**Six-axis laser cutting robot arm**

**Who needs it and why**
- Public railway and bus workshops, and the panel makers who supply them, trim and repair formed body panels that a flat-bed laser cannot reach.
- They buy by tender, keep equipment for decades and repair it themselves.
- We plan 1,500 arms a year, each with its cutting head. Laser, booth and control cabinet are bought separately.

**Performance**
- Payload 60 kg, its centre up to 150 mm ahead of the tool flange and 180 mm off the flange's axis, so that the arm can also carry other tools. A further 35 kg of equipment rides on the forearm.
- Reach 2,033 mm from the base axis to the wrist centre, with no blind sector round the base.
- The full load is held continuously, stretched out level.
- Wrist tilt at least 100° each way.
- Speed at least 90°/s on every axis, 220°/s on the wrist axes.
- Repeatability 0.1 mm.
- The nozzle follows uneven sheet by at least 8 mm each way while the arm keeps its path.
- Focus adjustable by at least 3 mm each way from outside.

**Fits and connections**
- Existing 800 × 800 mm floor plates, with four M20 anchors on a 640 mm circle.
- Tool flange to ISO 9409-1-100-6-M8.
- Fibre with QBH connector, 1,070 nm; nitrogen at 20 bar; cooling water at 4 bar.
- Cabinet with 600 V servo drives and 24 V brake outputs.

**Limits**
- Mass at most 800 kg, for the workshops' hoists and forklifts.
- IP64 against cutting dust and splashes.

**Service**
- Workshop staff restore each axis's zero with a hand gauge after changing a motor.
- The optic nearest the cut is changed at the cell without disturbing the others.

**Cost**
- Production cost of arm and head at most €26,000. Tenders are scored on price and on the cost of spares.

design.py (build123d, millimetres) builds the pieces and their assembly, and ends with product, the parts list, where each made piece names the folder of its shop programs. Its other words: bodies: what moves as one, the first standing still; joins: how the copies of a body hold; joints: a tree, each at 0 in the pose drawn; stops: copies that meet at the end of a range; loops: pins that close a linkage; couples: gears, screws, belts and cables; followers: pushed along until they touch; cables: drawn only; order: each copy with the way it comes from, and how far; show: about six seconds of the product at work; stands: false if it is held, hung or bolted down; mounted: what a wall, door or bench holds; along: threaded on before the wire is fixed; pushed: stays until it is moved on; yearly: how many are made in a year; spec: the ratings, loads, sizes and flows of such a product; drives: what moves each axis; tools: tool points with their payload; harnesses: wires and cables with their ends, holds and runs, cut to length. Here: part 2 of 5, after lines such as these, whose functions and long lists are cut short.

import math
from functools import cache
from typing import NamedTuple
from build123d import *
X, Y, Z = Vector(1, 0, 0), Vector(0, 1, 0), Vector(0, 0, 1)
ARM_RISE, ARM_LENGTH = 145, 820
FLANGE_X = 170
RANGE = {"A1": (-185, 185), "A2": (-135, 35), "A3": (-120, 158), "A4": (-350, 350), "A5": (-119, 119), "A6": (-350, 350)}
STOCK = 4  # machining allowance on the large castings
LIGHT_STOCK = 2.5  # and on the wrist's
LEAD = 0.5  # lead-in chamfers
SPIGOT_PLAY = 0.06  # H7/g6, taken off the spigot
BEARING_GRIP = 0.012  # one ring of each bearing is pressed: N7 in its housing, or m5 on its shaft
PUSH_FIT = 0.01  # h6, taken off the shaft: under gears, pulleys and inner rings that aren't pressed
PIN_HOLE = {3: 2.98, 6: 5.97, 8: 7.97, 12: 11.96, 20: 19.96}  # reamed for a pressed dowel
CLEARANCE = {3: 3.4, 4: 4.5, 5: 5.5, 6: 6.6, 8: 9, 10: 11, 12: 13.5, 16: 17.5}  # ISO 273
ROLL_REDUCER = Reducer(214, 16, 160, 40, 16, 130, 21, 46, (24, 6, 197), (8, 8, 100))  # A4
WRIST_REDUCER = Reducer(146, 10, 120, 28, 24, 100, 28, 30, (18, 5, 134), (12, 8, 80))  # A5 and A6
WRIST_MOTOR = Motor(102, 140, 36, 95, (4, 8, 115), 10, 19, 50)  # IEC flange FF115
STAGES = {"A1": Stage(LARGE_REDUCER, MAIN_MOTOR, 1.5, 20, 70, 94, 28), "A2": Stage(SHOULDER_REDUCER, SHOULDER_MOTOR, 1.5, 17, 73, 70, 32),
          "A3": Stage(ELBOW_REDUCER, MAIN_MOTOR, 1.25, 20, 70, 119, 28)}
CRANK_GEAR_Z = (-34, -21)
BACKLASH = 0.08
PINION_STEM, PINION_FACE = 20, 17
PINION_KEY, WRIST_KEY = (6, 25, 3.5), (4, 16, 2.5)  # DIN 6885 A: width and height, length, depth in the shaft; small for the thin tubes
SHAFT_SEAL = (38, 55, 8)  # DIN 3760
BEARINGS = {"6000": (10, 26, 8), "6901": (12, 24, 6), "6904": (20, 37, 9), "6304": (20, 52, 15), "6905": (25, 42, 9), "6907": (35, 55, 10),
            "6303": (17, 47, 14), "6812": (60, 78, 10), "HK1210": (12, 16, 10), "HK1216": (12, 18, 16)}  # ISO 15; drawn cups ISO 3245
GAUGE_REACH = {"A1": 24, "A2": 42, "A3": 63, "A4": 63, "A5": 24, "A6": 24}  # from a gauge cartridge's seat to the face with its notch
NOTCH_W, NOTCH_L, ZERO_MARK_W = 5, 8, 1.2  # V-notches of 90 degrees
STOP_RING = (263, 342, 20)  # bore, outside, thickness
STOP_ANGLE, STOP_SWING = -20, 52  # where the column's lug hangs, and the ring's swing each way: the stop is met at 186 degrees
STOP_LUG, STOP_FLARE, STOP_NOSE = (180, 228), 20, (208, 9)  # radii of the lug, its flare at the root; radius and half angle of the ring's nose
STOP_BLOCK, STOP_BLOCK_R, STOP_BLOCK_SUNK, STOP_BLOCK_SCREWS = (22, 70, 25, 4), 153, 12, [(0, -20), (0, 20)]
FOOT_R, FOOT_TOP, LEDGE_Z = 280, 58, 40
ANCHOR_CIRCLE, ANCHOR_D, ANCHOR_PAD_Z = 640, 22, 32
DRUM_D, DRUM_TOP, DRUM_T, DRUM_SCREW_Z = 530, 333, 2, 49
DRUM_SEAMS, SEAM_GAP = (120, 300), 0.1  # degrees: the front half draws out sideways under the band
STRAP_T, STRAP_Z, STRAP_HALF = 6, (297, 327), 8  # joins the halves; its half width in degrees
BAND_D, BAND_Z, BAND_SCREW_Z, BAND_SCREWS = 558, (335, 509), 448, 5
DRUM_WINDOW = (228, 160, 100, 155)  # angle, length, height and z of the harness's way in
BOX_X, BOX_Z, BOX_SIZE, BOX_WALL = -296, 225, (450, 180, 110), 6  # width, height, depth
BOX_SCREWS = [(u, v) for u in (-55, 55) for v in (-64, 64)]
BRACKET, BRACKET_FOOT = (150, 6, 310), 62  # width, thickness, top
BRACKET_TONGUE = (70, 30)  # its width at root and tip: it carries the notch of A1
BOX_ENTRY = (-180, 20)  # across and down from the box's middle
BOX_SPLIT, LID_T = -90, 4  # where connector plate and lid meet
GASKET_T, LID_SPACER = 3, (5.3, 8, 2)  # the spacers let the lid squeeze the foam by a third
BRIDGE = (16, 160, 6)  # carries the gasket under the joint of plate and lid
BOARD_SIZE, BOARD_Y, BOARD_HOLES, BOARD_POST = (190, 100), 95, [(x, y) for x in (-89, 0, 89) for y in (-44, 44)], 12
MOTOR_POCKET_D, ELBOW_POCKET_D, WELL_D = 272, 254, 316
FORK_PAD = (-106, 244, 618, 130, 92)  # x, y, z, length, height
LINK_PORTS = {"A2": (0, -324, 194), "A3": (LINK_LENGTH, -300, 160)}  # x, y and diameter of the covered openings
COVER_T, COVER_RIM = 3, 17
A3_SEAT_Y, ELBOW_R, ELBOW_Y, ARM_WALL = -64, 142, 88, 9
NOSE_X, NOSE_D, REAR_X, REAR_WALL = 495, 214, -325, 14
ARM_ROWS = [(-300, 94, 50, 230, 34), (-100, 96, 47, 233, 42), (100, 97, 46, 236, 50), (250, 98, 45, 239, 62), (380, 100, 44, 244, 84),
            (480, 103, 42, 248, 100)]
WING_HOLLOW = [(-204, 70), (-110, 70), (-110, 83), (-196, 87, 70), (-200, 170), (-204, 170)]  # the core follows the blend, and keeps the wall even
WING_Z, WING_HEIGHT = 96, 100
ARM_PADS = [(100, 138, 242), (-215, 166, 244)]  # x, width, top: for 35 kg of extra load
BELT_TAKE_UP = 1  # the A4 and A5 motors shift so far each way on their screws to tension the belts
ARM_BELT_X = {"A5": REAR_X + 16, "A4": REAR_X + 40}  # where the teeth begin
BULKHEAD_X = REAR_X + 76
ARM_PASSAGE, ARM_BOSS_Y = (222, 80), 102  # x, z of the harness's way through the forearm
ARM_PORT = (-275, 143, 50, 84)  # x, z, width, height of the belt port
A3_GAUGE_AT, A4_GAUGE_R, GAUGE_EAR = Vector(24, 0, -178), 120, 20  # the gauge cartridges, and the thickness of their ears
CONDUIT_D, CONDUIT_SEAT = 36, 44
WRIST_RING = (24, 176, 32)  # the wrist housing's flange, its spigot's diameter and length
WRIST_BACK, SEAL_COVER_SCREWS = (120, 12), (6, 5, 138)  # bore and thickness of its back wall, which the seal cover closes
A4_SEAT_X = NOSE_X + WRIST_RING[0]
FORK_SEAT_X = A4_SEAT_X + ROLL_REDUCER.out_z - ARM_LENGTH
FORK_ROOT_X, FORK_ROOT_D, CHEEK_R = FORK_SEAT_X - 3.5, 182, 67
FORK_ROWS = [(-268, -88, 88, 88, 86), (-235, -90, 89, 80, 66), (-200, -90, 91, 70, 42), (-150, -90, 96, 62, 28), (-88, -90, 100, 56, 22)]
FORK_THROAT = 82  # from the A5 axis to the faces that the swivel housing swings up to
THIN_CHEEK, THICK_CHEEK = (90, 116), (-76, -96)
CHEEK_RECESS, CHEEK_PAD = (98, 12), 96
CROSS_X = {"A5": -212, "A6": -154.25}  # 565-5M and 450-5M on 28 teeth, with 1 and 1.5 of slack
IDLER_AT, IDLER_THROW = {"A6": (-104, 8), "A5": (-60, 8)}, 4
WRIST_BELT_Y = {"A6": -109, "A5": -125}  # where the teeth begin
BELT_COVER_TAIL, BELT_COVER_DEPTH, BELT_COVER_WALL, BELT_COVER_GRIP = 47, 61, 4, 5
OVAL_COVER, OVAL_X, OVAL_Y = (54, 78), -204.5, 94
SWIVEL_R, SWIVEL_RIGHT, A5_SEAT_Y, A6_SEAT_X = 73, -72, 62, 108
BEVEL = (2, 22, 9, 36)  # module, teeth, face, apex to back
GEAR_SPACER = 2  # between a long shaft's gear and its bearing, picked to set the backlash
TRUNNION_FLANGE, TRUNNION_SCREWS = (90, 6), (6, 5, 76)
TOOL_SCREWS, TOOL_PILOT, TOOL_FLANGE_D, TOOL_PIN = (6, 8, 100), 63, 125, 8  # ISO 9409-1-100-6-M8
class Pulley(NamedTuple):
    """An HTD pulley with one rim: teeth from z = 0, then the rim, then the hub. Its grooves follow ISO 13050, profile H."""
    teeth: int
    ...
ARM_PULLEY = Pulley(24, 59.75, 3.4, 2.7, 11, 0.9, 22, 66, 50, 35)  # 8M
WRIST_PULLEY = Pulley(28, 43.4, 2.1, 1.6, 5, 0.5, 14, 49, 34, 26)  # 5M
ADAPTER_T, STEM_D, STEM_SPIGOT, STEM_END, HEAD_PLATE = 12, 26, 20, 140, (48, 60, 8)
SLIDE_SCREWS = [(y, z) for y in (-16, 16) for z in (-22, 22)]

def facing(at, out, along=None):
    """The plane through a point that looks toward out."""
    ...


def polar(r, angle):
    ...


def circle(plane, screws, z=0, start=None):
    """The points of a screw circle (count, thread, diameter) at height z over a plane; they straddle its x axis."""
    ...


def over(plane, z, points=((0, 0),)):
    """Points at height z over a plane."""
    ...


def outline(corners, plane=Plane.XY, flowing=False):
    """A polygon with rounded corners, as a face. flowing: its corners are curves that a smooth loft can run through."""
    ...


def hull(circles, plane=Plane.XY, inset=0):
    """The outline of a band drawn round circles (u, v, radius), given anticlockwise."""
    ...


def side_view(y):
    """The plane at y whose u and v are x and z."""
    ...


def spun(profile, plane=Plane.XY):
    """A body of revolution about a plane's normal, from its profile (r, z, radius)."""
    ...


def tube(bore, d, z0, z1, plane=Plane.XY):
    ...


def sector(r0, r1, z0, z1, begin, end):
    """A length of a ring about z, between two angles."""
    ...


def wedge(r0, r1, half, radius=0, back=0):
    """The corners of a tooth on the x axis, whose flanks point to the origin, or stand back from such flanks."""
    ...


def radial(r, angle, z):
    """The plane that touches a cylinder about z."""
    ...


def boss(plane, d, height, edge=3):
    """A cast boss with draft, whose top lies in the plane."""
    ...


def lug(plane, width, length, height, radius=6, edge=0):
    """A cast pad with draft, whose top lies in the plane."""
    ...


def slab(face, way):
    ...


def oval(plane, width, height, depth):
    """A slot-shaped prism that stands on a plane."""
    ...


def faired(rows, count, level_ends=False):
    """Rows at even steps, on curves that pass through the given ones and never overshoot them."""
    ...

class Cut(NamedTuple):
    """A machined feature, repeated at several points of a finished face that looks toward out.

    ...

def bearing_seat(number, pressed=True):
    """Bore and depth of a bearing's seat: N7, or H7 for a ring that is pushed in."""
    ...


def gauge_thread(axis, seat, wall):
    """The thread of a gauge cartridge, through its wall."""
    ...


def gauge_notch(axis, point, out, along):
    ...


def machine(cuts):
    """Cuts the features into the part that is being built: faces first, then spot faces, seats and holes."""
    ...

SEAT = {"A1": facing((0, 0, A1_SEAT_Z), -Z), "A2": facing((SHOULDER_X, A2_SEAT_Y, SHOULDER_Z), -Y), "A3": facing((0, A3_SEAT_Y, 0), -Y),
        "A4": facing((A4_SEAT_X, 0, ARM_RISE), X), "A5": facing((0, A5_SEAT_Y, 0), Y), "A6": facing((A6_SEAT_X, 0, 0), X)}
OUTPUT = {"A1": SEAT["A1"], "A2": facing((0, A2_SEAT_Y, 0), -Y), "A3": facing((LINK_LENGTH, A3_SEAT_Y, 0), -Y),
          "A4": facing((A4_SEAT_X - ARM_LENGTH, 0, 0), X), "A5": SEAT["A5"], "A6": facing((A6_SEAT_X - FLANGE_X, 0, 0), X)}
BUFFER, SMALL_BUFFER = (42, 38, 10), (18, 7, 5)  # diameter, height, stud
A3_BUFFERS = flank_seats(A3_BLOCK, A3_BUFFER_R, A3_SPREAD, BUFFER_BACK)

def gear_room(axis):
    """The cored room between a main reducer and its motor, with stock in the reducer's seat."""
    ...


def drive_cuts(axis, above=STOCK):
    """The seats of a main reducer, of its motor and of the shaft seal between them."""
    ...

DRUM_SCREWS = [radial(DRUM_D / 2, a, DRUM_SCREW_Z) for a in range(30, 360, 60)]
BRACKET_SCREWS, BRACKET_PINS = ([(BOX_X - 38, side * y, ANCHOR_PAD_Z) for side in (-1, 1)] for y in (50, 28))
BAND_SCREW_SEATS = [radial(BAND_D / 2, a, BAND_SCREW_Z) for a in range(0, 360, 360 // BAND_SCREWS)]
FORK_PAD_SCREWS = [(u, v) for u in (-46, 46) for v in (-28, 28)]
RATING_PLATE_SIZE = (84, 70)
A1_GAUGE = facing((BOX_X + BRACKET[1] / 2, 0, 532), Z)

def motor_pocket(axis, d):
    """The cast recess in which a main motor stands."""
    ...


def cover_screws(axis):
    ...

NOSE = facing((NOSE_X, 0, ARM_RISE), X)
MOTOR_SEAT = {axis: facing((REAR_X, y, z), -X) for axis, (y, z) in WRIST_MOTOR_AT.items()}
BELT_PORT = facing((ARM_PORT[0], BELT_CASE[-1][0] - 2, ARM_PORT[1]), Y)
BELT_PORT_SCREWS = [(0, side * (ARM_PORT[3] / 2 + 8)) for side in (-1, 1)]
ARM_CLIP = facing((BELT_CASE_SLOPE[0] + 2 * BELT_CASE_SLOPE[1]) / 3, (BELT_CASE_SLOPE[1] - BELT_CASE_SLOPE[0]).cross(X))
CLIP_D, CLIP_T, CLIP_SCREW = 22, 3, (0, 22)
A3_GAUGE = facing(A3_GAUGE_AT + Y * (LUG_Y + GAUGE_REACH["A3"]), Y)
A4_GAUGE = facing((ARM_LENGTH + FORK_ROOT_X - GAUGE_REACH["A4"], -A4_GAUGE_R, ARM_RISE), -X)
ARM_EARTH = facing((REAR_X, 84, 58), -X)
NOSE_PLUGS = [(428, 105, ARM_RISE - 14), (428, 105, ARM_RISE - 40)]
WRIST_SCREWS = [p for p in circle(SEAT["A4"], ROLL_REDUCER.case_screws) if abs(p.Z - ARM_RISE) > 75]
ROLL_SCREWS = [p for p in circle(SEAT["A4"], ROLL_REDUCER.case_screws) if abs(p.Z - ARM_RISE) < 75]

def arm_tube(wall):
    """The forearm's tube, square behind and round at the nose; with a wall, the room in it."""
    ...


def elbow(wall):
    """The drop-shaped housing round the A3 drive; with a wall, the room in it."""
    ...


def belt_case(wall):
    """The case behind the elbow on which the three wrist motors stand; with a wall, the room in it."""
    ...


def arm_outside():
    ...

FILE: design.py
@cache
def arm_room():
    with BuildPart() as room:
        add(arm_tube(ARM_WALL))
        split(bisect_by=Plane.YZ.offset(ARM_ROWS[0][0] + ARM_WALL))
        add([elbow(ARM_WALL + 1), belt_case(ARM_WALL + 3)])
        extrude(outline(WING_HOLLOW, Plane.XY.offset(WING_Z + ARM_WALL)), WING_HEIGHT - 2 * ARM_WALL, Z)
        add(spun([(0, -160), (136, -160), (136, -100), (122, -92), (122, -36), (152, -30), (152, 50), (0, 50)], SEAT["A3"]), mode=Mode.SUBTRACT)
        add(tube(0, BEARINGS["6907"][1] + 5, -100, 100, facing((0, 0, ARM_RISE), X)))  # lets the A4 tube's bearing pass over the A3 drive
        add(spun([(0, -40), (84, -40), (130, -110), (130, 0), (0, 0)], NOSE), mode=Mode.SUBTRACT)
        add([lug(facing((x, 0, top - 28), -Z), 34, width + 30, 40) for x, width, top in ARM_PADS], mode=Mode.SUBTRACT)
        with BuildPart(mode=Mode.SUBTRACT):  # bulkhead for the A4 tube's bearing
            with Locations((BULKHEAD_X + 12, 60, 80)):
                Box(12, 400, 400)
            add(boss(facing((BULKHEAD_X - STOCK, 0, ARM_RISE), -X), 76, 14))
            add([tube(0, 84, -120, 0, MOTOR_SEAT[axis]) for axis in ("A4", "A5")], mode=Mode.SUBTRACT)
        add([tube(0, WRIST_MOTOR.spigot_d - 2 * STOCK, -20, 60, seat) for seat in MOTOR_SEAT.values()])
        add([tube(0, 46, -120, 0, MOTOR_SEAT["A6"]), tube(0, WRIST_RING[1] - 2 * STOCK - 2, -60, 90, NOSE)])
        add(spun([(0, 12), (23, 12), (35, 19), (0, 19)], facing((BULKHEAD_X, 0, ARM_RISE), X)))  # leads the wrist's shafts in
        add(oval(BELT_PORT.offset(-20), *ARM_PORT[2:], 60))
    return room.part


ARM_CUTS = [
    *drive_cuts("A3", above=40),
    Cut("face", "Nose face", [NOSE.origin], X, NOSE_D + 6, cored=160, above=STOCK),
    Cut("seat", "Wrist seat", [NOSE.origin], X, WRIST_RING[1], WRIST_RING[2] + 1, 164),
    Cut("tapped", "Wrist screws", [p - X * WRIST_RING[0] for p in WRIST_SCREWS], X, 6, 16),
    Cut("face", "Motor face", [(REAR_X, 68, 74)], -X, (330, 316, 10), above=STOCK),
    Cut("seat", "Lantern seat", [MOTOR_SEAT["A6"].origin], -X, WRIST_MOTOR.spigot_d, REAR_WALL + 1, 86),
    Cut("seat", "Belt motor openings", [MOTOR_SEAT[a].origin for a in ARM_BELT_X], -X, WRIST_MOTOR.spigot_d + 2 * BELT_TAKE_UP, REAR_WALL + 1, 86),
    Cut("face", "Bulkhead", [(BULKHEAD_X, 0, ARM_RISE)], -X, 84, cored=40, above=STOCK),
    Cut("seat", "A4 tube bearing seat", [(BULKHEAD_X, 0, ARM_RISE)], -X, BEARINGS["6907"][1], 17, 46),
    Cut("tapped", "Wrist motor screws", [p for s in MOTOR_SEAT.values() for p in circle(s, WRIST_MOTOR.screws)], -X, 8, REAR_WALL + 3),
    *(Cut("face", "Load pad", [(x, 0, top)], Z, (48, width + 8, 10), above=STOCK) for x, width, top in ARM_PADS),
    Cut("tapped", "Load pad screws", [(x, side * 50, top) for x, _, top in ARM_PADS for side in (1, -1)], Z, 8, 16),
    *(Cut("spot", "Conduit seat", [(ARM_PASSAGE[0], side * ARM_BOSS_Y, ARM_PASSAGE[1])], Y * side, CONDUIT_SEAT, 60) for side in (1, -1)),
    Cut("pocket", "Belt port seat", [BELT_PORT.origin], Y, (ARM_PORT[2] + 20, ARM_PORT[3] + 34, ARM_PORT[2] / 2 + 10), above=2),
    Cut("tapped", "Belt port screws", over(BELT_PORT, 0, BELT_PORT_SCREWS), Y, 5, 12),
    Cut("tapped", "Nose plugs", NOSE_PLUGS, Y, 10, 24, pitch=1),
    Cut("tapped", "Earth stud", [ARM_EARTH.origin], -X, 6, REAR_WALL + 3),
    gauge_thread("A3", A3_GAUGE, GAUGE_EAR), gauge_thread("A4", facing(A4_GAUGE.origin + X * GAUGE_EAR, X), GAUGE_EAR),
]
ARM_JIG = [*(Cut("tapped", "Buffer", [p.origin], p.z_dir, BUFFER[2], 16) for p in A3_BUFFERS),
           Cut("tapped", "Cable clip", over(ARM_CLIP, 0, [CLIP_SCREW]), ARM_CLIP.z_dir, 6, 14)]


def make_forearm_housing():
    with BuildPart() as arm:
        add(arm_outside())
        add([arm_room(), gear_room("A3"), motor_pocket("A3", ELBOW_POCKET_D)], mode=Mode.SUBTRACT)
        machine(ARM_CUTS + ARM_JIG)
    return arm.part


# ================================================================ wrist castings
FORK_ROOT = facing((FORK_ROOT_X, 0, 0), -X)
BELT_FACE = side_view(THICK_CHEEK[1])
BELT_COVER_SIDE = [(CROSS_X["A5"], 0, BELT_COVER_TAIL), (0, 0, CHEEK_R)]
BELT_COVER_SCREWS = [(x, side * z) for x, z in ((39, 39), (-82, 52.5), (-182, 43)) for side in (1, -1)]
RETAINER_SCREWS = [(x, side * 22) for x in (CROSS_X["A5"] - 26, CROSS_X["A6"] + 26) for side in (1, -1)]
OVAL_SEAT = facing((OVAL_X, OVAL_Y, 0), Y)
OVAL_SCREWS = [(0, side * (OVAL_COVER[1] / 2 - 7)) for side in (1, -1)]
THROATS = [facing(Vector(u, 0, side * v) * FORK_THROAT, (-u, 0, -side * v), Y) for u, v in [polar(1, RANGE["A5"][1] + 90)] for side in (1, -1)]
FORK_BUFFER = facing(THROATS[0].origin + THROATS[0].y_dir * 108, THROATS[0].z_dir)
SWIVEL_BUFFER = facing((82, 0, -SWIVEL_R - 0.5), -Z)
NOTCH_PLATE = facing((-222, 0, 82), Z, Y)
PILOT_X = CROSS_X["A6"] + BEVEL[3] + GEAR_SPACER  # the mouth of the A6 shaft's front bearing, which takes its gear's thrust
A4_NOTCH = FORK_ROOT.origin - Y * A4_GAUGE_R
A5_GAUGE = facing((-42, THICK_CHEEK[1], -36), -Y)  # under the belt cover
A6_GAUGE = facing((146.5, -66 - GAUGE_REACH["A6"], 0), -Y)  # over the tool flange's rim
# x, y of the ear that carries it past the A6 reducer, clear of the fork's cheeks, and the ear's width
A6_EAR, A6_EAR_W = [(88, -90, 6), (158, -90, 4), (158, -77, 4), (112, -77), (112, -64), (88, -64)], 26
SWIVEL_PLUGS = [facing((78, 68, z), Y) for z in (-30, 30)]  # the grease comes out here, behind the A6 reducer
# It goes in at the back, beside the A5 reducer and the bevel pair, and passes through the wall that carries the A6 input bearing
SWIVEL_INLET, GREASE_WAY_Y, GREASE_WAY_D = facing((-SWIVEL_R - 1.5, 0, 0), -X), -36, 8


@cache
def fork_outside():
    with BuildPart() as fork:
        loft([outline([(right, -half, r), (left, -half, r), (left, half, r), (right, half, r)], Plane.YZ.offset(x), flowing=True)
              for x, right, left, half, r in faired(FORK_ROWS, 9)])
        for throat in THROATS:
            split(bisect_by=throat, keep=Keep.BOTTOM)
        fillet([e for e in fork.edges() if any(e in fork.faces().filter_by(throat)[0].edges() for throat in THROATS)], 8)
        add(spun([(0, -26), (80, -26), (FORK_ROOT_D / 2, -20, 3), (FORK_ROOT_D / 2, LIGHT_STOCK), (0, LIGHT_STOCK)], FORK_ROOT))
        with BuildPart() as cheek:
            extrude(hull([(-150, 0, 44), (0, 0, CHEEK_R)], side_view(THIN_CHEEK[1])), THIN_CHEEK[1] - THIN_CHEEK[0] - 1, -Y)
            chamfer(cheek.faces().sort_by(Axis.Y)[-1].edges(), 8)
            split(bisect_by=facing((-112, THIN_CHEEK[1], 0), (-0.36, 1, 0)), keep=Keep.BOTTOM)
            add(boss(side_view(THIN_CHEEK[1] - CHEEK_RECESS[1] + LIGHT_STOCK), CHEEK_RECESS[0] - 6, 12), mode=Mode.SUBTRACT)
        with BuildPart() as cheek:
            extrude(hull(BELT_COVER_SIDE, side_view(THICK_CHEEK[0])), THICK_CHEEK[0] - THICK_CHEEK[1] + LIGHT_STOCK, -Y)
            fillet(cheek.faces().sort_by(Axis.Y)[-1].edges(), 4)
        add([lug(NOTCH_PLATE, 20, 44, 16, 4), boss(facing((0, THIN_CHEEK[0] - LIGHT_STOCK, 0), -Y), CHEEK_PAD, 6, 1)])
        add(boss(FORK_BUFFER, 22, 20, 2))  # backs the buffer where it stands over the throat's edge
        add(lug(facing(A4_NOTCH + Vector(-LIGHT_STOCK, 14, 0), -X), 48, 20, 16, 6))
        add(oval(OVAL_SEAT.offset(-30), *OVAL_COVER, 30 + LIGHT_STOCK))
        for y in (-42, 42):  # ribs
            add(slab(outline([(-265, -76), (-205, -73, 40), (-140, -59), (-140, 59), (-205, 73, 40), (-265, 76)], side_view(y - 4)), Y * 8))
    return fork.part


@cache
def fork_room():
    with BuildPart() as room:
        extrude(outline([(-246, -52, 16), (-165, -46, 20), (PILOT_X - 2, -20, 8), (PILOT_X - 2, 20, 8), (-165, 46, 20), (-246, 52, 16)],
                        side_view(-31)), 96, Y)
        fillet(room.faces().filter_by(Axis.Y).edges(), 6)
        add(oval(OVAL_SEAT.offset(-40), OVAL_COVER[0] - 18, OVAL_COVER[1] - 28, 70))
        add(tube(0, 42, -50, 40, FORK_ROOT))
        add([tube(0, 42, -70, 30, facing((x, THICK_CHEEK[1], 0), -Y)) for x in CROSS_X.values()])
    return room.part


CROSS_MOUTHS = [(x, THICK_CHEEK[1], 0) for x in CROSS_X.values()]
FORK_CUTS = [
    Cut("face", "Root face", [FORK_ROOT.origin], -X, FORK_ROOT_D + 6, cored=40, above=LIGHT_STOCK),
    Cut("face", "Gauge ear", [A4_NOTCH + Y * 8], -X, 50, above=LIGHT_STOCK),
    Cut("seat", "A4 output seat", [FORK_ROOT.origin], -X, ROLL_REDUCER.out_d, 3.5, 40),
    Cut("spot", "Way for the bevel gears", [(FORK_SEAT_X, 0, 0)], -X, 48, 38),
    Cut("seat", "A5 tube bearing seat", [(FORK_SEAT_X, 0, 0)], -X, BEARINGS["6304"][1], 2 * BEARINGS["6304"][2], 48),
    Cut("spot", "Pilot bearing face", [(PILOT_X, 0, 0)], -X, 36, above=6),
    Cut("reamed", "Pilot bearing seat", [(PILOT_X, 0, 0)], -X, *bearing_seat("6901")),
    Cut("tapped", "A4 output screws", circle(OUTPUT["A4"], ROLL_REDUCER.out_screws, ROLL_REDUCER.out_z), -X, 8, 22),
    Cut("face", "Belt cover face", [(-85, THICK_CHEEK[1], 0)], -Y, (350, 160), above=LIGHT_STOCK),
    Cut("spot", "Ways for the bevel gears", CROSS_MOUTHS, -Y, 48, 68),
    Cut("seat", "Cross shaft bearing seats", CROSS_MOUTHS, -Y, BEARINGS["6304"][1], -THICK_CHEEK[1] - BEVEL[3], 48),
    Cut("seat", "Trunnion recess", [BELT_FACE.origin], -Y, TRUNNION_FLANGE[0] + 1, TRUNNION_FLANGE[1]),
    Cut("seat", "Trunnion seat", over(BELT_FACE, -TRUNNION_FLANGE[1]), -Y, BEARINGS["6812"][0], 15),
    Cut("tapped", "Trunnion screws", circle(BELT_FACE, TRUNNION_SCREWS, -TRUNNION_FLANGE[1], 0), -Y, 5, 16),
    Cut("tapped", "Belt cover screws", over(BELT_FACE, 0, BELT_COVER_SCREWS), -Y, 5, 13),
    Cut("tapped", "Retainer screws", over(BELT_FACE, 0, RETAINER_SCREWS), -Y, 4, 10),
    Cut("tapped", "Idler screws", over(BELT_FACE, 0, [(x + IDLER_THROW, z) for x, z in IDLER_AT.values()]), -Y, 6, 14.5),
    Cut("seat", "Cheek recess", [(0, THIN_CHEEK[1], 0)], Y, *CHEEK_RECESS),
    Cut("hole", "A5 output screws", circle(OUTPUT["A5"], WRIST_REDUCER.out_screws, THIN_CHEEK[1] - CHEEK_RECESS[1] - A5_SEAT_Y), Y, CLEARANCE[8], 18),
    Cut("reamed", "A5 centring pin", [(0, THIN_CHEEK[1] - CHEEK_RECESS[1], 0)], Y, PIN_HOLE[12], 18),
    Cut("pocket", "Oval cover seat", [OVAL_SEAT.origin], Y, (OVAL_COVER[0] + 2, OVAL_COVER[1] + 2, OVAL_COVER[0] / 2 + 1), above=6),
    Cut("tapped", "Oval cover screws", over(OVAL_SEAT, 0, OVAL_SCREWS), Y, 4, 9),
    gauge_notch("A4", A4_NOTCH, -X, Y), gauge_thread("A5", A5_GAUGE, THICK_CHEEK[0] - THICK_CHEEK[1]),
]
FORK_JIG = [Cut("tapped", "Buffer", [FORK_BUFFER.origin], FORK_BUFFER.z_dir, SMALL_BUFFER[2], 8)]


def make_wrist_fork():
    with BuildPart() as fork:
        add(fork_outside())
        add(fork_room(), mode=Mode.SUBTRACT)
        with Locations((-CHEEK_PAD / 2 - 1, THIN_CHEEK[0], 0)):
            Box(150, 10, 160, align=(Align.MIN, Align.MAX, Align.CENTER), mode=Mode.SUBTRACT)
        machine(FORK_CUTS + FORK_JIG)
    return fork.part


SWIVEL_SIDE = facing((0, SWIVEL_RIGHT, 0), -Y)
A6_BEARING_X = 76  # the mouth of the A6 input shaft's bearing


@cache
def swivel_outside():
    with BuildPart() as swivel:
        width = A5_SEAT_Y - SWIVEL_RIGHT + LIGHT_STOCK
        add(spun([(0, -width), (SWIVEL_R - 1, -width, 12), (SWIVEL_R + 1, LIGHT_STOCK), (0, LIGHT_STOCK)], SEAT["A5"]))
        add(spun([(0, -A6_SEAT_X), (58, -A6_SEAT_X), (61, -52, 30), (SWIVEL_R, -28, 20), (SWIVEL_R, LIGHT_STOCK), (0, LIGHT_STOCK)], SEAT["A6"]))
        add([boss(SWIVEL_BUFFER, 24, 14), *(boss(plug, 14, 14, 1) for plug in (*SWIVEL_PLUGS, SWIVEL_INLET))])
        add(slab(outline(A6_EAR, Plane.XY.offset(-A6_EAR_W / 2)), Z * A6_EAR_W))
    return swivel.part


@cache
def swivel_room():
    r = WRIST_REDUCER.body_d / 2 - LIGHT_STOCK
    with BuildPart() as room:
        add(spun([(0, -170), (33, -170), (33, -118, 4), (r, -118, 10), (r, 40), (0, 40)], SEAT["A5"]))
        add(spun([(0, -70), (15, -70), (15, -29.5), (r, -29.5, 3), (r, 40), (0, 40)], SEAT["A6"]))
    return room.part


SWIVEL_CUTS = [
    *(cut for axis, depth in (("A5", WRIST_REDUCER.spigot + 1), ("A6", A6_SEAT_X - A6_BEARING_X)) for cut in (
        Cut("face", f"{axis} reducer face", [SEAT[axis].origin], SEAT[axis].z_dir, 150, cored=110, above=12),
        Cut("seat", f"{axis} reducer seat", [SEAT[axis].origin], SEAT[axis].z_dir, WRIST_REDUCER.body_d, depth, 110 if axis == "A5" else 28),
        Cut("tapped", f"{axis} reducer screws", circle(SEAT[axis], WRIST_REDUCER.case_screws), SEAT[axis].z_dir, 5, 12))),
    Cut("seat", "A6 input bearing seat", [(A6_BEARING_X, 0, 0)], X, *bearing_seat("6904"), 30),
    Cut("hole", "Grease way", [(A6_BEARING_X, GREASE_WAY_Y, 0)], X, GREASE_WAY_D, 21),
    Cut("face", "Trunnion side", [SWIVEL_SIDE.origin], -Y, 140, cored=62, above=LIGHT_STOCK),
    Cut("seat", "Trunnion bearing seat", [SWIVEL_SIDE.origin], -Y, *bearing_seat("6812"), 66),
    Cut("tapped", "Grease plugs", [plug.origin for plug in SWIVEL_PLUGS], Y, 6, 16),
    gauge_notch("A5", A5_GAUGE.origin + Y * GAUGE_REACH["A5"], -Y, A5_GAUGE.origin - BELT_FACE.origin),
    gauge_thread("A6", A6_GAUGE, 13),
]
SWIVEL_JIG = [Cut("tapped", "Buffer", [SWIVEL_BUFFER.origin], -Z, SMALL_BUFFER[2], 7.5), Cut("tapped", "Grease inlet", [SWIVEL_INLET.origin], -X, 6, 20)]


def make_swivel_housing():
    with BuildPart() as swivel:
        add(swivel_outside())
        add(swivel_room(), mode=Mode.SUBTRACT)
        machine(SWIVEL_CUTS + SWIVEL_JIG)
    return swivel.part


BELT_COVER_TOP = BELT_FACE.offset(BELT_COVER_DEPTH)
BELT_COVER_CUTS = [Cut("face", "Joint face", [(-90, THICK_CHEEK[1], 0)], Y, (350, 150), above=LIGHT_STOCK),
                   Cut("spot", "Screw seats", over(BELT_FACE, BELT_COVER_GRIP, BELT_COVER_SCREWS), -Y, 10, above=1.5),
                   Cut("hole", "Screw holes", over(BELT_FACE, 0, BELT_COVER_SCREWS), Y, CLEARANCE[5], BELT_COVER_GRIP + 1)]


def belt_cover_body(wall):
    """The dome over the wrist's belts; with a wall, the room in it."""
    with BuildPart() as dome:
        loft([hull(BELT_COVER_SIDE, BELT_FACE.offset(-LIGHT_STOCK - bool(wall)), wall),
              hull([(CROSS_X["A5"], 0, 36), (0, 0, 42)], BELT_COVER_TOP.offset(-wall), wall)], ruled=True)
        fillet(dome.faces().sort_by(Axis.Y)[0].edges(), 14 - wall)
    return dome.part.solid()


def belt_cover_casting():
    outward = [Vector(max(x, 0), 0, z).normalized() for x, z in BELT_COVER_SCREWS]
    niches = [facing(screw + way * 9, Y, way) for screw, way in zip(over(BELT_FACE, 0, BELT_COVER_SCREWS), outward)]
    with BuildPart() as cover:
        add(belt_cover_body(0))
        with BuildPart(mode=Mode.SUBTRACT):
            add(belt_cover_body(BELT_COVER_WALL))
            add([lug(niche.offset(5), 38, 20, 66, 9) for niche in niches], mode=Mode.SUBTRACT)
        add([lug(niche.offset(-BELT_COVER_GRIP - 1.5), 30, 12, 60, 5.5) for niche in niches], mode=Mode.SUBTRACT)
    return cover.part


def make_wrist_belt_cover():
    with BuildPart() as cover:
        add(belt_cover_casting())
        machine(BELT_COVER_CUTS)
    return cover.part


# ================================================================ connector box; its open side looks toward +z
BOX = facing((BOX_X, 0, BOX_Z), -X)
BOX_RIM = Plane.XY.offset(BOX_SIZE[2])
LID_SCREW_U, LID_SCREW_V = (-214, BOX_SPLIT - 14, BOX_SPLIT + 14, 67, 214), 79
LID_SCREWS = [(u, side * LID_SCREW_V) for u in LID_SCREW_U for side in (-1, 1)]
BOX_RIBS = [(LID_SCREW_U[0] - 8, 27), (BOX_SPLIT, 40), (LID_SCREW_U[3], 11), (LID_SCREW_U[4] + 8, 27)]  # middle, width
BOARD_POSTS = [(BOARD_Y + u, v) for u, v in BOARD_HOLES]
EARTH_AT = [(-110, -50), (-70, 44)]
SCREEN_CLAMP, SCREEN_CLAMP_SCREWS = (56, 76, 15), [(0, -31), (0, 31)]
BOX_FLOOR = 10
BOX_CUTS = [Cut("face", "Rim", [BOX_RIM.origin], Z, (BOX_SIZE[0] + 30, BOX_SIZE[1] + 30), above=LIGHT_STOCK),
            Cut("pocket", "Bridge seats", over(BOX_RIM, 0, [(BOX_SPLIT, side * (BRIDGE[1] / 2 - 5)) for side in (1, -1)]), Z, (BRIDGE[0], 10, 2.5), BRIDGE[2]),
            Cut("tapped", "Lid screws", over(BOX_RIM, 0, LID_SCREWS), Z, 5, 13),
            Cut("tapped", "Board posts", over(Plane.XY, BOX_FLOOR, BOARD_POSTS), Z, 3, 6),
            Cut("tapped", "Screen clamp", over(Plane((*BOX_ENTRY, 0)), BOX_FLOOR, SCREEN_CLAMP_SCREWS), Z, 4, 6.5),
            Cut("spot", "Harness entry", over(Plane.XY, BOX_FLOOR, [BOX_ENTRY]), Z, CONDUIT_SEAT, BOX_FLOOR + 0.5)]
BOX_JIG = [Cut("hole", "Mounting holes", over(Plane.XY, 0, BOX_SCREWS), -Z, CLEARANCE[6], BOX_FLOOR + 1),
           Cut("tapped", "Earth studs", over(Plane.XY, 0, EARTH_AT), -Z, 6, BOX_FLOOR + 3)]

def box_casting():
    width, height, depth = BOX_SIZE
    with BuildPart() as box:
        add(lug(facing((0, 0, 0), -Z), width - 8, height - 8, depth + LIGHT_STOCK, 8, 5))
        with BuildPart(mode=Mode.SUBTRACT):
            add(lug(facing((0, 0, BOX_FLOOR), -Z), width - 8 - 2 * BOX_WALL, height - 8 - 2 * BOX_WALL, depth, 6, 4))
            add([lug(facing((u, side * (LID_SCREW_V + 8), depth + 5), Z), length, 27, depth + 4, 5) for u, length in BOX_RIBS for side in (1, -1)],
                mode=Mode.SUBTRACT)
    return box.part


def make_connector_box():
    with BuildPart() as box:
        add(box_casting())
        machine(BOX_CUTS + BOX_JIG)
    return box.part


# ================================================================ sheet and plate; the flat ones lie on z = 0
def drill(points, d):
    """Round holes in the sketch that is being drawn."""
    with Locations(*[tuple(p)[:2] for p in points]):
        Circle(d / 2, mode=Mode.SUBTRACT)


def shell_cuts(seats):
    return [Cut("hole", "Screw hole", [p.origin], p.z_dir, CLEARANCE[6], 2 * DRUM_T) for p in seats]


def strap_screws(seam, sides=(1, -1)):
    return [radial(DRUM_D / 2, seam + side * STRAP_HALF / 2, sum(STRAP_Z) / 2) for side in sides]


def drum_half(begin):
    """The angles between which a half of the drum lies, and the seats of its screws."""
    middle = Vector(*polar(1, begin + 90))
    return ((begin + SEAM_GAP, begin + 180 - SEAM_GAP),
            [p for p in DRUM_SCREWS if p.z_dir.dot(middle) > 0] + strap_screws(begin, [1]) + strap_screws(begin + 180, [-1]))


def drum_window(grown, proud):
    """The harness's way into the drum, larger all round by grown, and standing proud of the sheet on both sides."""
    angle, length, height, z = DRUM_WINDOW
    half = math.degrees((length + 2 * grown) / (DRUM_D - DRUM_T))
    return sector(DRUM_D / 2 - DRUM_T - proud, DRUM_D / 2 + proud, z - height / 2 - grown, z + height / 2 + grown, angle - half, angle + half)


def drum_shell(begin, window=False):
    span, seats = drum_half(begin)
    with BuildPart() as shell:
        add(sector(DRUM_D / 2 - DRUM_T, DRUM_D / 2, LEDGE_Z, DRUM_TOP, *span))
        if window:
            add(drum_window(0, 1), mode=Mode.SUBTRACT)
        machine(shell_cuts(seats))
    return shell.part


def make_drum_rear():
    return drum_shell(DRUM_SEAMS[0], window=True)


def make_drum_front():
    return drum_shell(DRUM_SEAMS[1])


STRAP_JIG = [Cut("tapped", "Strap screw", over(p, -DRUM_T), p.z_dir, 6, STRAP_T + 2) for p in strap_screws(0)]


def make_drum_strap():
    with BuildPart() as strap:
        add(sector(DRUM_D / 2 - DRUM_T - STRAP_T, DRUM_D / 2 - DRUM_T, *STRAP_Z, -STRAP_HALF, STRAP_HALF))
        machine(STRAP_JIG)
    return strap.part


def make_drum_band():
    with BuildPart() as band:
        add(tube(BAND_D - 2 * DRUM_T, BAND_D, *BAND_Z))
        machine(shell_cuts(BAND_SCREW_SEATS))
    return band.part


BRACKET_BEND = 8
BRACKET_JIG = [Cut("tapped", "Box screws", over(BOX, 0, BOX_SCREWS), -X, 6, 9), Cut("reamed", "Pins", BRACKET_PINS, -Z, 8.02, BRACKET[1] + 1)]


def bracket_upright(foot):
    """The corners (y, z) of the bracket's upright from z = foot on, with the tongue whose notch the A1 gauge feels."""
    width, _, top = BRACKET
    tip = A1_GAUGE.origin.Z - GAUGE_REACH["A1"]
    side = [(width / 2, foot), (width / 2, top), (BRACKET_TONGUE[0] / 2, top), (BRACKET_TONGUE[1] / 2, tip), (NOTCH_W / 2, tip)]
    return [*side, (0, tip - NOTCH_W / 2), *((-y, z) for y, z in side[::-1])]


def make_box_bracket():
    width, t, _ = BRACKET
    z, top = ANCHOR_PAD_Z, A1_GAUGE.origin.Z
    with BuildPart() as bracket:
        extrude(outline([(BOX_X - BRACKET_FOOT, z), (BOX_X + t, z, BRACKET_BEND + t), (BOX_X + t, top), (BOX_X, top), (BOX_X, z + t, BRACKET_BEND),
                         (BOX_X - BRACKET_FOOT, z + t)], Plane.XZ), width / 2, both=True)
        extrude(outline(bracket_upright(0), Plane.YZ.offset(BOX_X)), 2 * BRACKET_FOOT, both=True, mode=Mode.INTERSECT)
        machine([Cut("hole", "Foot screws", BRACKET_SCREWS, -Z, CLEARANCE[10], 2 * t), *BRACKET_JIG])
    return bracket.part


STOP_BLOCK_PLAY = 0.5
STOP_BLOCK_JIG = [Cut("hole", "Screw holes", over(Plane.XY, STOP_BLOCK[2], STOP_BLOCK_SCREWS), Z, CLEARANCE[8], STOP_BLOCK[2] + 1)]


def make_trailing_stop():  # its notch lies round the base's block, and its nose opposite the column's lug
    bore, outside, t = STOP_RING
    flank = [Vector(x, (STOP_BLOCK[1] - STOP_BLOCK_PLAY) / 2).rotate(Axis.Z, STOP_SWING) for x in (bore / 4, outside)]
    with BuildPart() as ring:
        with BuildSketch():
            Circle(outside / 2)
            add(outline([(p.X, -p.Y) for p in flank] + [(p.X, p.Y) for p in flank[::-1]]), mode=Mode.SUBTRACT)
            Circle(STOP_BLOCK_R - STOP_BLOCK[0] / 2 - 1)
            add(outline(wedge(bore / 2, *STOP_NOSE, 3), Plane.XY.rotated((0, 0, STOP_ANGLE + 180))))
            Circle(bore / 2, mode=Mode.SUBTRACT)
        extrude(amount=t)
    return ring.part


def make_stop_block():
    length, width, t, radius = STOP_BLOCK
    return plain_plate(length - STOP_BLOCK_PLAY, width - STOP_BLOCK_PLAY, t, radius, STOP_BLOCK_SCREWS, CLEARANCE[8])


MOTOR_PORT, MOTOR_PORT_SCREWS, DATA_PORT = (-176, 0), [(u, v) for u in (-16, 16) for v in (-65, 65)], (-120, -32)  # size 24B housing
PLATE_JIG = [Cut("tapped", "Motor socket screws", [(MOTOR_PORT[0] + u, v, LID_T) for u, v in MOTOR_PORT_SCREWS], Z, 4, 6),
             Cut("tapped", "Data socket", [(*DATA_PORT, LID_T)], Z, 20, 8, pitch=1.5)]


def box_closure(u0, u1):
    """A length of the box's outline, with its screw holes."""
    with BuildSketch() as plate:
        RectangleRounded(*BOX_SIZE[:2], 12)
        with Locations(((u0 + u1) / 2, 0)):
            Rectangle(u1 - u0, 2 * BOX_SIZE[1], mode=Mode.INTERSECT)
        drill(LID_SCREWS, CLEARANCE[5])
    return plate.sketch


def make_box_lid():
    with BuildPart() as lid:
        extrude(box_closure(BOX_SPLIT + 0.2, BOX_SIZE[0]), LID_T)
    return lid.part


def make_connector_plate():
    with BuildPart() as plate:
        with BuildSketch():
            add(box_closure(-BOX_SIZE[0], BOX_SPLIT - 0.2))
            with Locations(MOTOR_PORT):
                RectangleRounded(36, 112, 2, mode=Mode.SUBTRACT)
        extrude(amount=LID_T)
        machine(PLATE_JIG)
    return plate.part


def make_box_gasket():
    with BuildPart() as gasket:
        with BuildSketch():
            add(box_closure(-BOX_SIZE[0], BOX_SIZE[0]))
            drill(LID_SCREWS, LID_SPACER[1])
            for u0, u1 in ((-207, BOX_SPLIT - 10), (BOX_SPLIT + 10, 207)):
                with Locations(((u0 + u1) / 2, 0)):
                    RectangleRounded(u1 - u0, 142, 6, mode=Mode.SUBTRACT)
        extrude(amount=GASKET_T)
    return gasket.part


def make_gasket_bridge():
    return plain_plate(BRIDGE[0] - 0.5, BRIDGE[1] - 0.5, BRIDGE[2], 3)


def link_cover(axis):
    """One of the two halves that close round the laid harness."""
    with BuildPart() as cover:
        with BuildSketch():
            Circle(LINK_PORTS[axis][2] / 2 + COVER_RIM)
            drill([(0, 0)], CONDUIT_SEAT)
            drill(circle(Plane.XY, cover_screws(axis)), CLEARANCE[6])
            split(bisect_by=facing((0, 0.1, 0), Y))
        extrude(amount=COVER_T)
    return cover.part


def make_shoulder_cover():
    return link_cover("A2")


def make_elbow_cover():
    return link_cover("A3")


def oval_cover(width, height, screws, thread):
    with BuildPart() as cover:
        with BuildSketch():
            SlotOverall(height, width, rotation=90)
            drill(screws, CLEARANCE[thread])
        extrude(amount=COVER_T)
    return cover.part


def make_bevel_cover():
    return oval_cover(*OVAL_COVER, OVAL_SCREWS, 4)


def make_belt_port_cover():
    return oval_cover(ARM_PORT[2] + 18, ARM_PORT[3] + 32, BELT_PORT_SCREWS, 5)


def make_bearing_retainer():
    (rear, front), bore = CROSS_X.values(), BEARINGS["6304"][1] - 7
    with BuildPart() as plate:
        with BuildSketch():
            with Locations(((rear + front) / 2, 0)):
                RectangleRounded(front - rear + 64, 56, 6)
            drill([(rear, 0), (front, 0)], bore)
            drill(RETAINER_SCREWS, CLEARANCE[4])
        extrude(amount=COVER_T)
    return plate.part


def plain_plate(length, width, t, radius, holes=(), d=0):
    with BuildPart() as plate:
        with BuildSketch():
            RectangleRounded(length, width, radius)
            if holes:
                drill(holes, d)
        extrude(amount=t)
    return plate.part


POCKET_PLATE_T, STRUT, STRUT_LEAN, STRUT_REACH, POCKET = 10, (50, 4), 38, 104, (160, 80, 5, 200)


def make_rating_plate():
    return plain_plate(*RATING_PLATE_SIZE, 1, 4)


def make_zero_mark_plate():
    return plain_plate(16, 36, 1, 2)


def make_pocket_plate():
    return plain_plate(*FORK_PAD[3:], POCKET_PLATE_T, 8, FORK_PAD_SCREWS, CLEARANCE[12])


def make_adapter_plate():
    with BuildPart() as plate:
        add(plain_plate(*HEAD_PLATE, 5, SLIDE_SCREWS, 6))
        Hole((STEM_SPIGOT + 0.3) / 2)
    return plate.part


def hollow_section(width, height, wall):
    """A rectangular tube's section, EN 10219."""
    with BuildSketch() as section:
        RectangleRounded(width, height, 2 * wall)
        RectangleRounded(width - 2 * wall, height - 2 * wall, wall, mode=Mode.SUBTRACT)
    return section.sketch


def make_pocket_strut():
    with BuildPart() as strut:
        extrude(hollow_section(STRUT[0], *STRUT), STRUT_REACH, both=True)
        for side in (1, -1):
            split(bisect_by=Plane.XY.rotated((0, STRUT_LEAN, 0)).offset(side * STRUT_REACH / 2), keep=Keep.BOTTOM if side > 0 else Keep.TOP)
    return strut.part


def make_fork_pocket():
    with BuildPart() as pocket:
        extrude(hollow_section(*POCKET[:3]), POCKET[3] / 2, both=True)
    return pocket.part


# ================================================================ turned pieces, about z
class Round(NamedTuple):
    """A turned shape: its outside and its bore as points (diameter, z) from the lower end up, and its outside threads (d, pitch, tip, run-out)."""
    outside: list
    inside: list = []
    edge: float = LEAD
    threads: list = []
    reamed: bool = False  # the bore is reamed, and its inner steps stay sharp

    def chamfered(self, inside=False):
        """The outside or the bore as points (r, z), with its edges broken."""
        line, way = (self.inside, -1) if inside else (self.outside, 1)
        points = [Vector(d / 2, z) for d, z in line]
        points = [points[0] - X * way, *points, points[-1] - X * way]
        result = []
        for a, b, c in zip(points, points[1:], points[2:]):
            come, go = (b - a).normalized(), (c - b).normalized()
            sharp = come.cross(go).Z * way > 0.95 and (not inside or b.X >= 6) and min((b - a).length, (c - b).length) > 0.1
            reached = not (inside and self.reamed) or b.Y in (line[0][1], line[-1][1])
            result += [b - come * self.edge, b + go * self.edge] if sharp and reached else [b]
        return [(round(p.X, 4), round(p.Y, 4)) for p in result]

    def solid(self):
        outside = self.chamfered()
        bore = self.chamfered(True) if self.inside else [(0, outside[0][1]), (0, outside[-1][1])]
        return spun(outside + bore[::-1])


def steps(z, *lengths):
    """Points (diameter, z) of plain steps (diameter, length) that follow each other from z up."""
    points = []
    for d, length in lengths:
        points += [(d, z), (d, z + length)]
        z += length
    return points


def drilled_out(d, z0, wide, z, z1):
    """Points of a bore that is opened from above, down to z, by a 140 degree drill."""
    return [(d, z0), (d, z - (wide - d) / 2 * math.tan(math.radians(20))), (wide, z), (wide, z1)]


def turned(shape, cuts=()):
    with BuildPart() as piece:
        add(shape.solid())
        machine(cuts)
    return piece.part


def keyseats(d, places, key=WRIST_KEY):
    """Keyseats on a shaft's +x side, DIN 6885 A."""
    return [Cut("pocket", "Keyseats", [(d / 2, 0, z) for z in places], X, (key[0], key[1], key[0] / 2), key[2])]


def keyway(bore, z0, z1, key=WRIST_KEY):
    """The room of a hub's keyway, on its +x side."""
    return Solid.make_box(keyway_reach(bore, key), key[0], z1 - z0, Plane((0, -key[0] / 2, z0)))


def keyway_reach(bore, key=WRIST_KEY):
    return bore / 2 + key[0] - key[2] + 0.3


def involute(module, teeth, backlash, dedendum=1.25):
    """One flank of a 20 degree tooth that lies on the x axis, as (radius, angle) from root to tip."""
    pitch, pressure = module * teeth / 2, math.radians(20)
    base, root = pitch * math.cos(pressure), pitch - dedendum * module

    def angle(r):
        roll = math.acos(min(base / r, 1))
        return math.degrees((math.pi * module / 2 - backlash) / (2 * pitch) + math.tan(pressure) - pressure - math.tan(roll) + roll)

    foot = max(base, root + 0.2 * module)
    return [(r, angle(r)) for r in (root, foot, (foot + pitch + module) / 2, pitch + module)]


def spur_gear(module, teeth):
    flank, edges = involute(module, teeth, BACKLASH), []
    for k in range(teeth):
        up, down = ([polar(r, k * 360 / teeth + side * a) for r, a in flank] for side in (-1, 1))
        following = polar(flank[0][0], (k + 1) * 360 / teeth - flank[0][1])
        edges += [Edge.make_line(*up[:2]), Edge.make_three_point_arc(*up[1:]), Edge.make_line(up[3], down[3]),
                  Edge.make_three_point_arc(*down[:0:-1]), Edge.make_line(down[1], down[0]), Edge.make_line(down[0], following)]
    return Face(Wire(edges))


PINION_KEY_Z = 16
PINION_CUTS = keyseats(PINION_STEM, [PINION_KEY_Z], PINION_KEY)


def pinion_length(axis):
    """From the floor of the motor shaft's bore to just past the crank gears."""
    stage = STAGES[axis]
    return stage.motor_gap - stage.motor.shaft + stage.motor.sunk + CRANK_GEAR_Z[1] + 1


def pinion_blank(axis):
    stage, length = STAGES[axis], pinion_length(axis)
    return Round(steps(0, (PINION_STEM, length - PINION_FACE), (stage.module * (stage.pinion + 2), PINION_FACE)), steps(0, (CLEARANCE[6], length)))


def input_pinion(axis):
    stage, length = STAGES[axis], pinion_length(axis)
    with BuildPart() as pinion:
        add(pinion_blank(axis).solid())
        with BuildSketch(Plane.XY.offset(length - PINION_FACE - 1)):
            Circle(stage.module * stage.pinion)
            add(spur_gear(stage.module, stage.pinion), mode=Mode.SUBTRACT)
        extrude(amount=PINION_FACE + 2, mode=Mode.SUBTRACT)
        machine(PINION_CUTS)
    return pinion.part


def make_a1_pinion():
    return input_pinion("A1")


def make_a2_pinion():
    return input_pinion("A2")


def make_a3_pinion():
    return input_pinion("A3")


# The wrist's shafts are measured from the apex of their bevel gears toward the gear, the A4 tube from the wrist centre
def from_apex(axis, arm_x):
    return (ARM_LENGTH + CROSS_X.get(axis, 0) - arm_x) * (-1 if axis == "A6" else 1)


def stations(z, *ends):
    """Points (diameter, z) of plain steps (diameter, the z at which it ends) that follow each other from z up."""
    return [point for (_, begin), (d, stop) in zip([(0, z), *ends], ends) for point in ((d, begin), (d, stop))]


def diameter_at(shape, z):
    return next(d for d, stop in shape.outside if stop > z)


BEVEL_TOE, BEVEL_KEY_Z, BEVEL_SCREW_Z = 17, 26.5, 30
ROLL_INPUT_X, ROLL_SOCKET = A4_SEAT_X - ROLL_REDUCER.spigot, (35, 24)  # the mouth, bore and depth of the A4 reducer's socket
# The A4 tube stands between that mouth and its bearing, which comes with the wrist and slides into the forearm's bulkhead
A4_OUTSIDE = [(d, from_apex("A4", x)) for d, x in stations(
    ROLL_INPUT_X + ROLL_SOCKET[1] - 1, (ROLL_SOCKET[0] - PUSH_FIT, ROLL_INPUT_X), (SHAFT_SEAL[0], ROLL_INPUT_X - 26), (40, BULKHEAD_X + BEARINGS["6907"][2]),
    (35 + BEARING_GRIP, BULKHEAD_X), (35 - PUSH_FIT, REAR_X + 50))]
A4_TUBE = Round(A4_OUTSIDE, stations(A4_OUTSIDE[0][1], (27, A4_OUTSIDE[-1][1])))
A5_COLLAR_Z, A5_COLLAR_T, A5_SPIGOT, A5_SPIGOT_GRIP = CROSS_X["A5"] - FORK_SEAT_X, 3, (18, 24), 0.04  # the pressed spigot carries 100 N m
A5_ENDS = A5_COLLAR_Z + A5_COLLAR_T, from_apex("A5", REAR_X + 2)
A5_GEAR_SHAFT = Round(stations(BEVEL_TOE, (20 - PUSH_FIT, BEVEL[3] + GEAR_SPACER), (20 + BEARING_GRIP, A5_COLLAR_Z), (25, A5_ENDS[0]),
                               (A5_SPIGOT[0] + A5_SPIGOT_GRIP, A5_ENDS[0] + A5_SPIGOT[1])), stations(BEVEL_TOE, (13, A5_ENDS[0] + A5_SPIGOT[1])))
# Three needle bearings carry the A6 shaft in the A5 tube, so that its critical speed is twice its 3,060 rpm. The seats at each end: bore, depth
A5_SEATS = ([(A5_SPIGOT[0], A5_SPIGOT[1] + 1), (bearing_seat("HK1210")[0], 36)], [bearing_seat("HK1216"), (16.5, 160), (bearing_seat("HK1210")[0], 171)])
A5_BORE = 15
A5_TUBE = Round(stations(A5_ENDS[0], (25 - PUSH_FIT, A5_ENDS[1])),
                stations(A5_ENDS[0], *((d, A5_ENDS[0] + depth) for d, depth in A5_SEATS[0]), (A5_BORE, A5_ENDS[1] - A5_SEATS[1][-1][1]))
                + stations(A5_ENDS[1], *((d, A5_ENDS[1] - depth) for d, depth in A5_SEATS[1]))[::-1], reamed=True)
A6_SHAFT = Round(stations(from_apex("A6", REAR_X - 22), (12 - PUSH_FIT, PILOT_X - CROSS_X["A6"] + 5.5)))
CHEEK_Z = -THICK_CHEEK[1]
CROSS_SHAFT = Round(stations(BEVEL_TOE, (20 - PUSH_FIT, BEVEL[3]), (20 + BEARING_GRIP, BEVEL[3] + 15), (26, CHEEK_Z - 15), (20 + BEARING_GRIP, CHEEK_Z),
                             (20 - PUSH_FIT, 134)))
PIVOT_BEARING_Z = WRIST_PULLEY.width - WRIST_BELT_Y["A6"] - BEARINGS["6000"][2]
SLEEVE = Round(*(stations(BEVEL_TOE, (d, PIVOT_BEARING_Z - 0.5)) for d in (20 - PUSH_FIT, 13)))
PIVOT_SHAFT = Round(stations(-66, (12 - PUSH_FIT, PIVOT_BEARING_Z), (10 - PUSH_FIT, 151)), edge=0.3)
KEYS = dict(  # on each shaft, at its two ends: the piece, and the z of the key
    A4_tube=[(A4_TUBE, from_apex("A4", x)) for x in (ROLL_INPUT_X + 11, REAR_X + 66)],
    A5_tube=[(A5_GEAR_SHAFT, BEVEL_KEY_Z), (A5_TUBE, from_apex("A5", REAR_X + 28))],
    A6_rotor=[(A6_SHAFT, z) for z in (BEVEL_KEY_Z, from_apex("A6", REAR_X - 12))],
    **{body: [(CROSS_SHAFT, z) for z in (BEVEL_KEY_Z, 124)] for body in ("A5_cross", "A6_cross")},
    A6_sleeve=[(SLEEVE, z) for z in (BEVEL_KEY_Z, 105)], A5_input=[(PIVOT_SHAFT, z) for z in (-52, 141)])


def shaft_cuts(shape):
    places = dict.fromkeys(z for keys in KEYS.values() for shaft, z in keys if shaft is shape)
    return [cut for z in places for cut in keyseats(diameter_at(shape, z), [z])]


def keyed_shaft(shape):
    return turned(shape, shaft_cuts(shape))


def make_a4_drive_tube():
    return keyed_shaft(A4_TUBE)


def make_a5_gear_shaft():
    return keyed_shaft(A5_GEAR_SHAFT)


def make_a5_drive_tube():
    return keyed_shaft(A5_TUBE)


def make_a6_drive_shaft():
    return keyed_shaft(A6_SHAFT)


def make_pivot_shaft():
    return keyed_shaft(PIVOT_SHAFT)


def make_cross_shaft():
    return keyed_shaft(CROSS_SHAFT)


def make_pivot_sleeve():
    return keyed_shaft(SLEEVE)


class Hub(NamedTuple):
    """How a pulley sits on its shaft. A nose (diameter, length) bears on a bearing's inner ring alone."""
    kind: Pulley
    bore: float
    key: tuple = WRIST_KEY
    bearing: str = None  # sits in its toothed end
    toe_nose: list = []
    heel_nose: list = []
    screw_angle: float = 0  # of the set screw, from the key


MOTOR_KEY = (6, 24, 3.5)
PULLEYS = {
    "motor": Hub(ARM_PULLEY, WRIST_MOTOR.shaft_d, MOTOR_KEY), "A4 tube": Hub(ARM_PULLEY, 35, bearing="6905", heel_nose=[(41, 1)]),
    "A5 tube": Hub(ARM_PULLEY, 25, toe_nose=[(30.4, 2)], screw_angle=90), "wrist": Hub(WRIST_PULLEY, 20, bearing="6000", heel_nose=[(25.4, 1)]),
    "pivot": Hub(WRIST_PULLEY, 10, toe_nose=[(15, 2)])}
RIM_T, SET_SCREW_BACK = 2, 5


def pulley_blank(name):
    kind, bore, _, bearing, toe, heel, _ = PULLEYS[name]
    outside = steps(-sum(length for _, length in toe), *toe, (kind.outside, kind.width), (kind.rim_d, RIM_T),
                    (kind.hub_d, kind.length - kind.width - RIM_T), *heel)
    return Round(outside, stations(outside[0][1], *[bearing_seat(bearing)] if bearing else [], (bore, outside[-1][1])), 0.3, reamed=bore < 12)


def pulley_screw(name, r):
    """The plane at r on the axis of a pulley's set screw."""
    return radial(r, PULLEYS[name].screw_angle, PULLEYS[name].kind.length - SET_SCREW_BACK)


def pulley_jig(name):
    hub = PULLEYS[name]
    mouth = pulley_screw(name, hub.kind.hub_d / 2)
    return [Cut("tapped", "Set screw", [mouth.origin], mouth.z_dir, 4, (hub.kind.hub_d - hub.bore) / 2 + 1.5 * bool(hub.screw_angle), above=1)]


def groove_flank(kind):
    """The +y side of a groove on the x axis: where it leaves the outside, the tip's centre, both ends of the straight flank, the root's centre."""
    root, along, across = X * (kind.outside / 2 - kind.depth + kind.root_r), Vector(polar(1, kind.flare)), Vector(polar(1, kind.flare + 90))
    aside = root.dot(across) + kind.root_r + kind.tip_r
    tip = across * aside + along * math.sqrt((kind.outside / 2 - kind.tip_r) ** 2 - aside ** 2)
    return tip.normalized() * kind.outside / 2, tip, tip - across * kind.tip_r, root + across * kind.root_r, root


def pulley_groove(kind):
    crest, tip, upper, lower, root = groove_flank(kind)
    with BuildSketch() as groove:
        with BuildLine():
            ThreePointArc(crest, tip + (crest + upper - 2 * tip).normalized() * kind.tip_r, upper)
            Line(upper, lower)
            Polyline(crest, crest + X, X * (crest.X + 1))
            mirror(about=Plane.XZ)
            ThreePointArc(lower, root - X * kind.root_r, (lower.X, -lower.Y))
        make_face()
    return groove.face()


def pulley(name):
    kind, bore, key, *_ = PULLEYS[name]
    blank, groove = pulley_blank(name), slab(pulley_groove(kind), Z * kind.width)
    with BuildPart() as wheel:
        add(blank.solid())
        with PolarLocations(0, kind.teeth):
            add(groove, mode=Mode.SUBTRACT)
        add(keyway(bore, blank.outside[0][1], blank.outside[-1][1], key), mode=Mode.SUBTRACT)
        machine(pulley_jig(name))
    return wheel.part


def make_motor_pulley():
    return pulley("motor")


def make_a4_tube_pulley():
    return pulley("A4 tube")


def make_a5_tube_pulley():
    return pulley("A5 tube")


def make_wrist_pulley():
    return pulley("wrist")


def make_pivot_pulley():
    return pulley("pivot")


IDLER_COLLAR, IDLER_COLLAR_D, IDLER_JOURNAL = {"A6": 13, "A5": 29.5}, 22, BEARINGS["6303"][2] + 0.5
ECCENTRICS = {axis: Round(steps(0, (IDLER_COLLAR_D, collar), (BEARINGS["6303"][0] + BEARING_GRIP, IDLER_JOURNAL))) for axis, collar in IDLER_COLLAR.items()}
ECCENTRIC_JIGS = {axis: [Cut("hole", "Screw hole", [(IDLER_THROW, 0, 0)], -Z, CLEARANCE[6], collar + IDLER_JOURNAL + 1),
                         Cut("hole", "Tommy bar", [(0, -IDLER_COLLAR_D / 2, 7)], -Y, 4, 6)] for axis, collar in IDLER_COLLAR.items()}


def make_idler_eccentric():
    return turned(ECCENTRICS["A6"], ECCENTRIC_JIGS["A6"])


def make_tall_idler_eccentric():
    return turned(ECCENTRICS["A5"], ECCENTRIC_JIGS["A5"])


WRIST_BACK_Z = -WRIST_RING[0] - WRIST_RING[2]
WRIST_HOUSING = Round(steps(WRIST_BACK_Z, (WRIST_RING[1] - SPIGOT_PLAY, WRIST_RING[2]), (NOSE_D + 2, WRIST_RING[0])),
                      stations(WRIST_BACK_Z, (WRIST_BACK[0], WRIST_BACK_Z + WRIST_BACK[1]), (ROLL_REDUCER.body_d, 0)), 1)
GREASE_PORTS = [radial(NOSE_D / 2 + 1, angle, -15) for angle in (135, 225)]
WRIST_HOUSING_JIG = [Cut("hole", "Wrist screws", [SEAT["A4"].to_local_coords(p) for p in WRIST_SCREWS], Z, CLEARANCE[6], WRIST_RING[0] + 1),
                     Cut("tapped", "A4 reducer screws", [SEAT["A4"].to_local_coords(p) for p in ROLL_SCREWS], Z, 6, 14),
                     Cut("tapped", "Seal cover screws", circle(Plane.XY, SEAL_COVER_SCREWS, WRIST_BACK_Z), -Z, SEAL_COVER_SCREWS[1], WRIST_BACK[1] + 2),
                     *(Cut("tapped", "Grease port", [p.origin], p.z_dir, 10, 27, pitch=1) for p in GREASE_PORTS)]
# The seal cover closes the A4 reducer's grease room round the A4 tube; z = 0 is the wrist housing's back
SEAL_COVER_T, SEAL_COVER_SPIGOT, COVER_RING, TUBE_LIP_SEAL = 6, 7, (WRIST_BACK[0] - 3.2, 2), (25, 35, 7)
COVER_LAND = (WRIST_BACK[0] - SPIGOT_PLAY, (SEAL_COVER_SPIGOT - 2.8) / 2)
SEAL_COVER = Round(steps(-SEAL_COVER_T, (150, SEAL_COVER_T), COVER_LAND, (COVER_RING[0], 2.8), COVER_LAND),
                   stations(-SEAL_COVER_T, (44, SEAL_COVER_SPIGOT - SHAFT_SEAL[2]), (SHAFT_SEAL[1], SEAL_COVER_SPIGOT)), 0.4)
SEAL_COVER_JIG = [Cut("hole", "Screw holes", circle(Plane.XY, SEAL_COVER_SCREWS, -SEAL_COVER_T), -Z, CLEARANCE[5], SEAL_COVER_T + 1)]


def make_wrist_housing():
    return turned(WRIST_HOUSING, WRIST_HOUSING_JIG)


def make_seal_cover():
    return turned(SEAL_COVER, SEAL_COVER_JIG)


TRUNNION = Round(steps(BEVEL[3], (48, 25), (60 - PUSH_FIT, 29), TRUNNION_FLANGE),
                 steps(BEVEL[3], bearing_seat("6904"), (33, 42), bearing_seat("6904")))
TRUNNION_JIG = [Cut("hole", "Screw holes", circle(Plane.XY, TRUNNION_SCREWS, -THICK_CHEEK[1], 0), Z, CLEARANCE[5], TRUNNION_FLANGE[1] + 1)]


def make_trunnion():
    return turned(TRUNNION, TRUNNION_JIG)


TOOL_FLANGE_T = FLANGE_X - A6_SEAT_X - WRIST_REDUCER.out_z
TOOL_FLANGE = Round(steps(-TOOL_FLANGE_T - 3, (132, TOOL_FLANGE_T - 7), (TOOL_FLANGE_D, 10)),
                    steps(-TOOL_FLANGE_T - 3, (WRIST_REDUCER.out_d, 3), (40, TOOL_FLANGE_T - 6), (TOOL_PILOT, 6)))
TOOL_PIN_AT = (0, -TOOL_SCREWS[2] / 2)
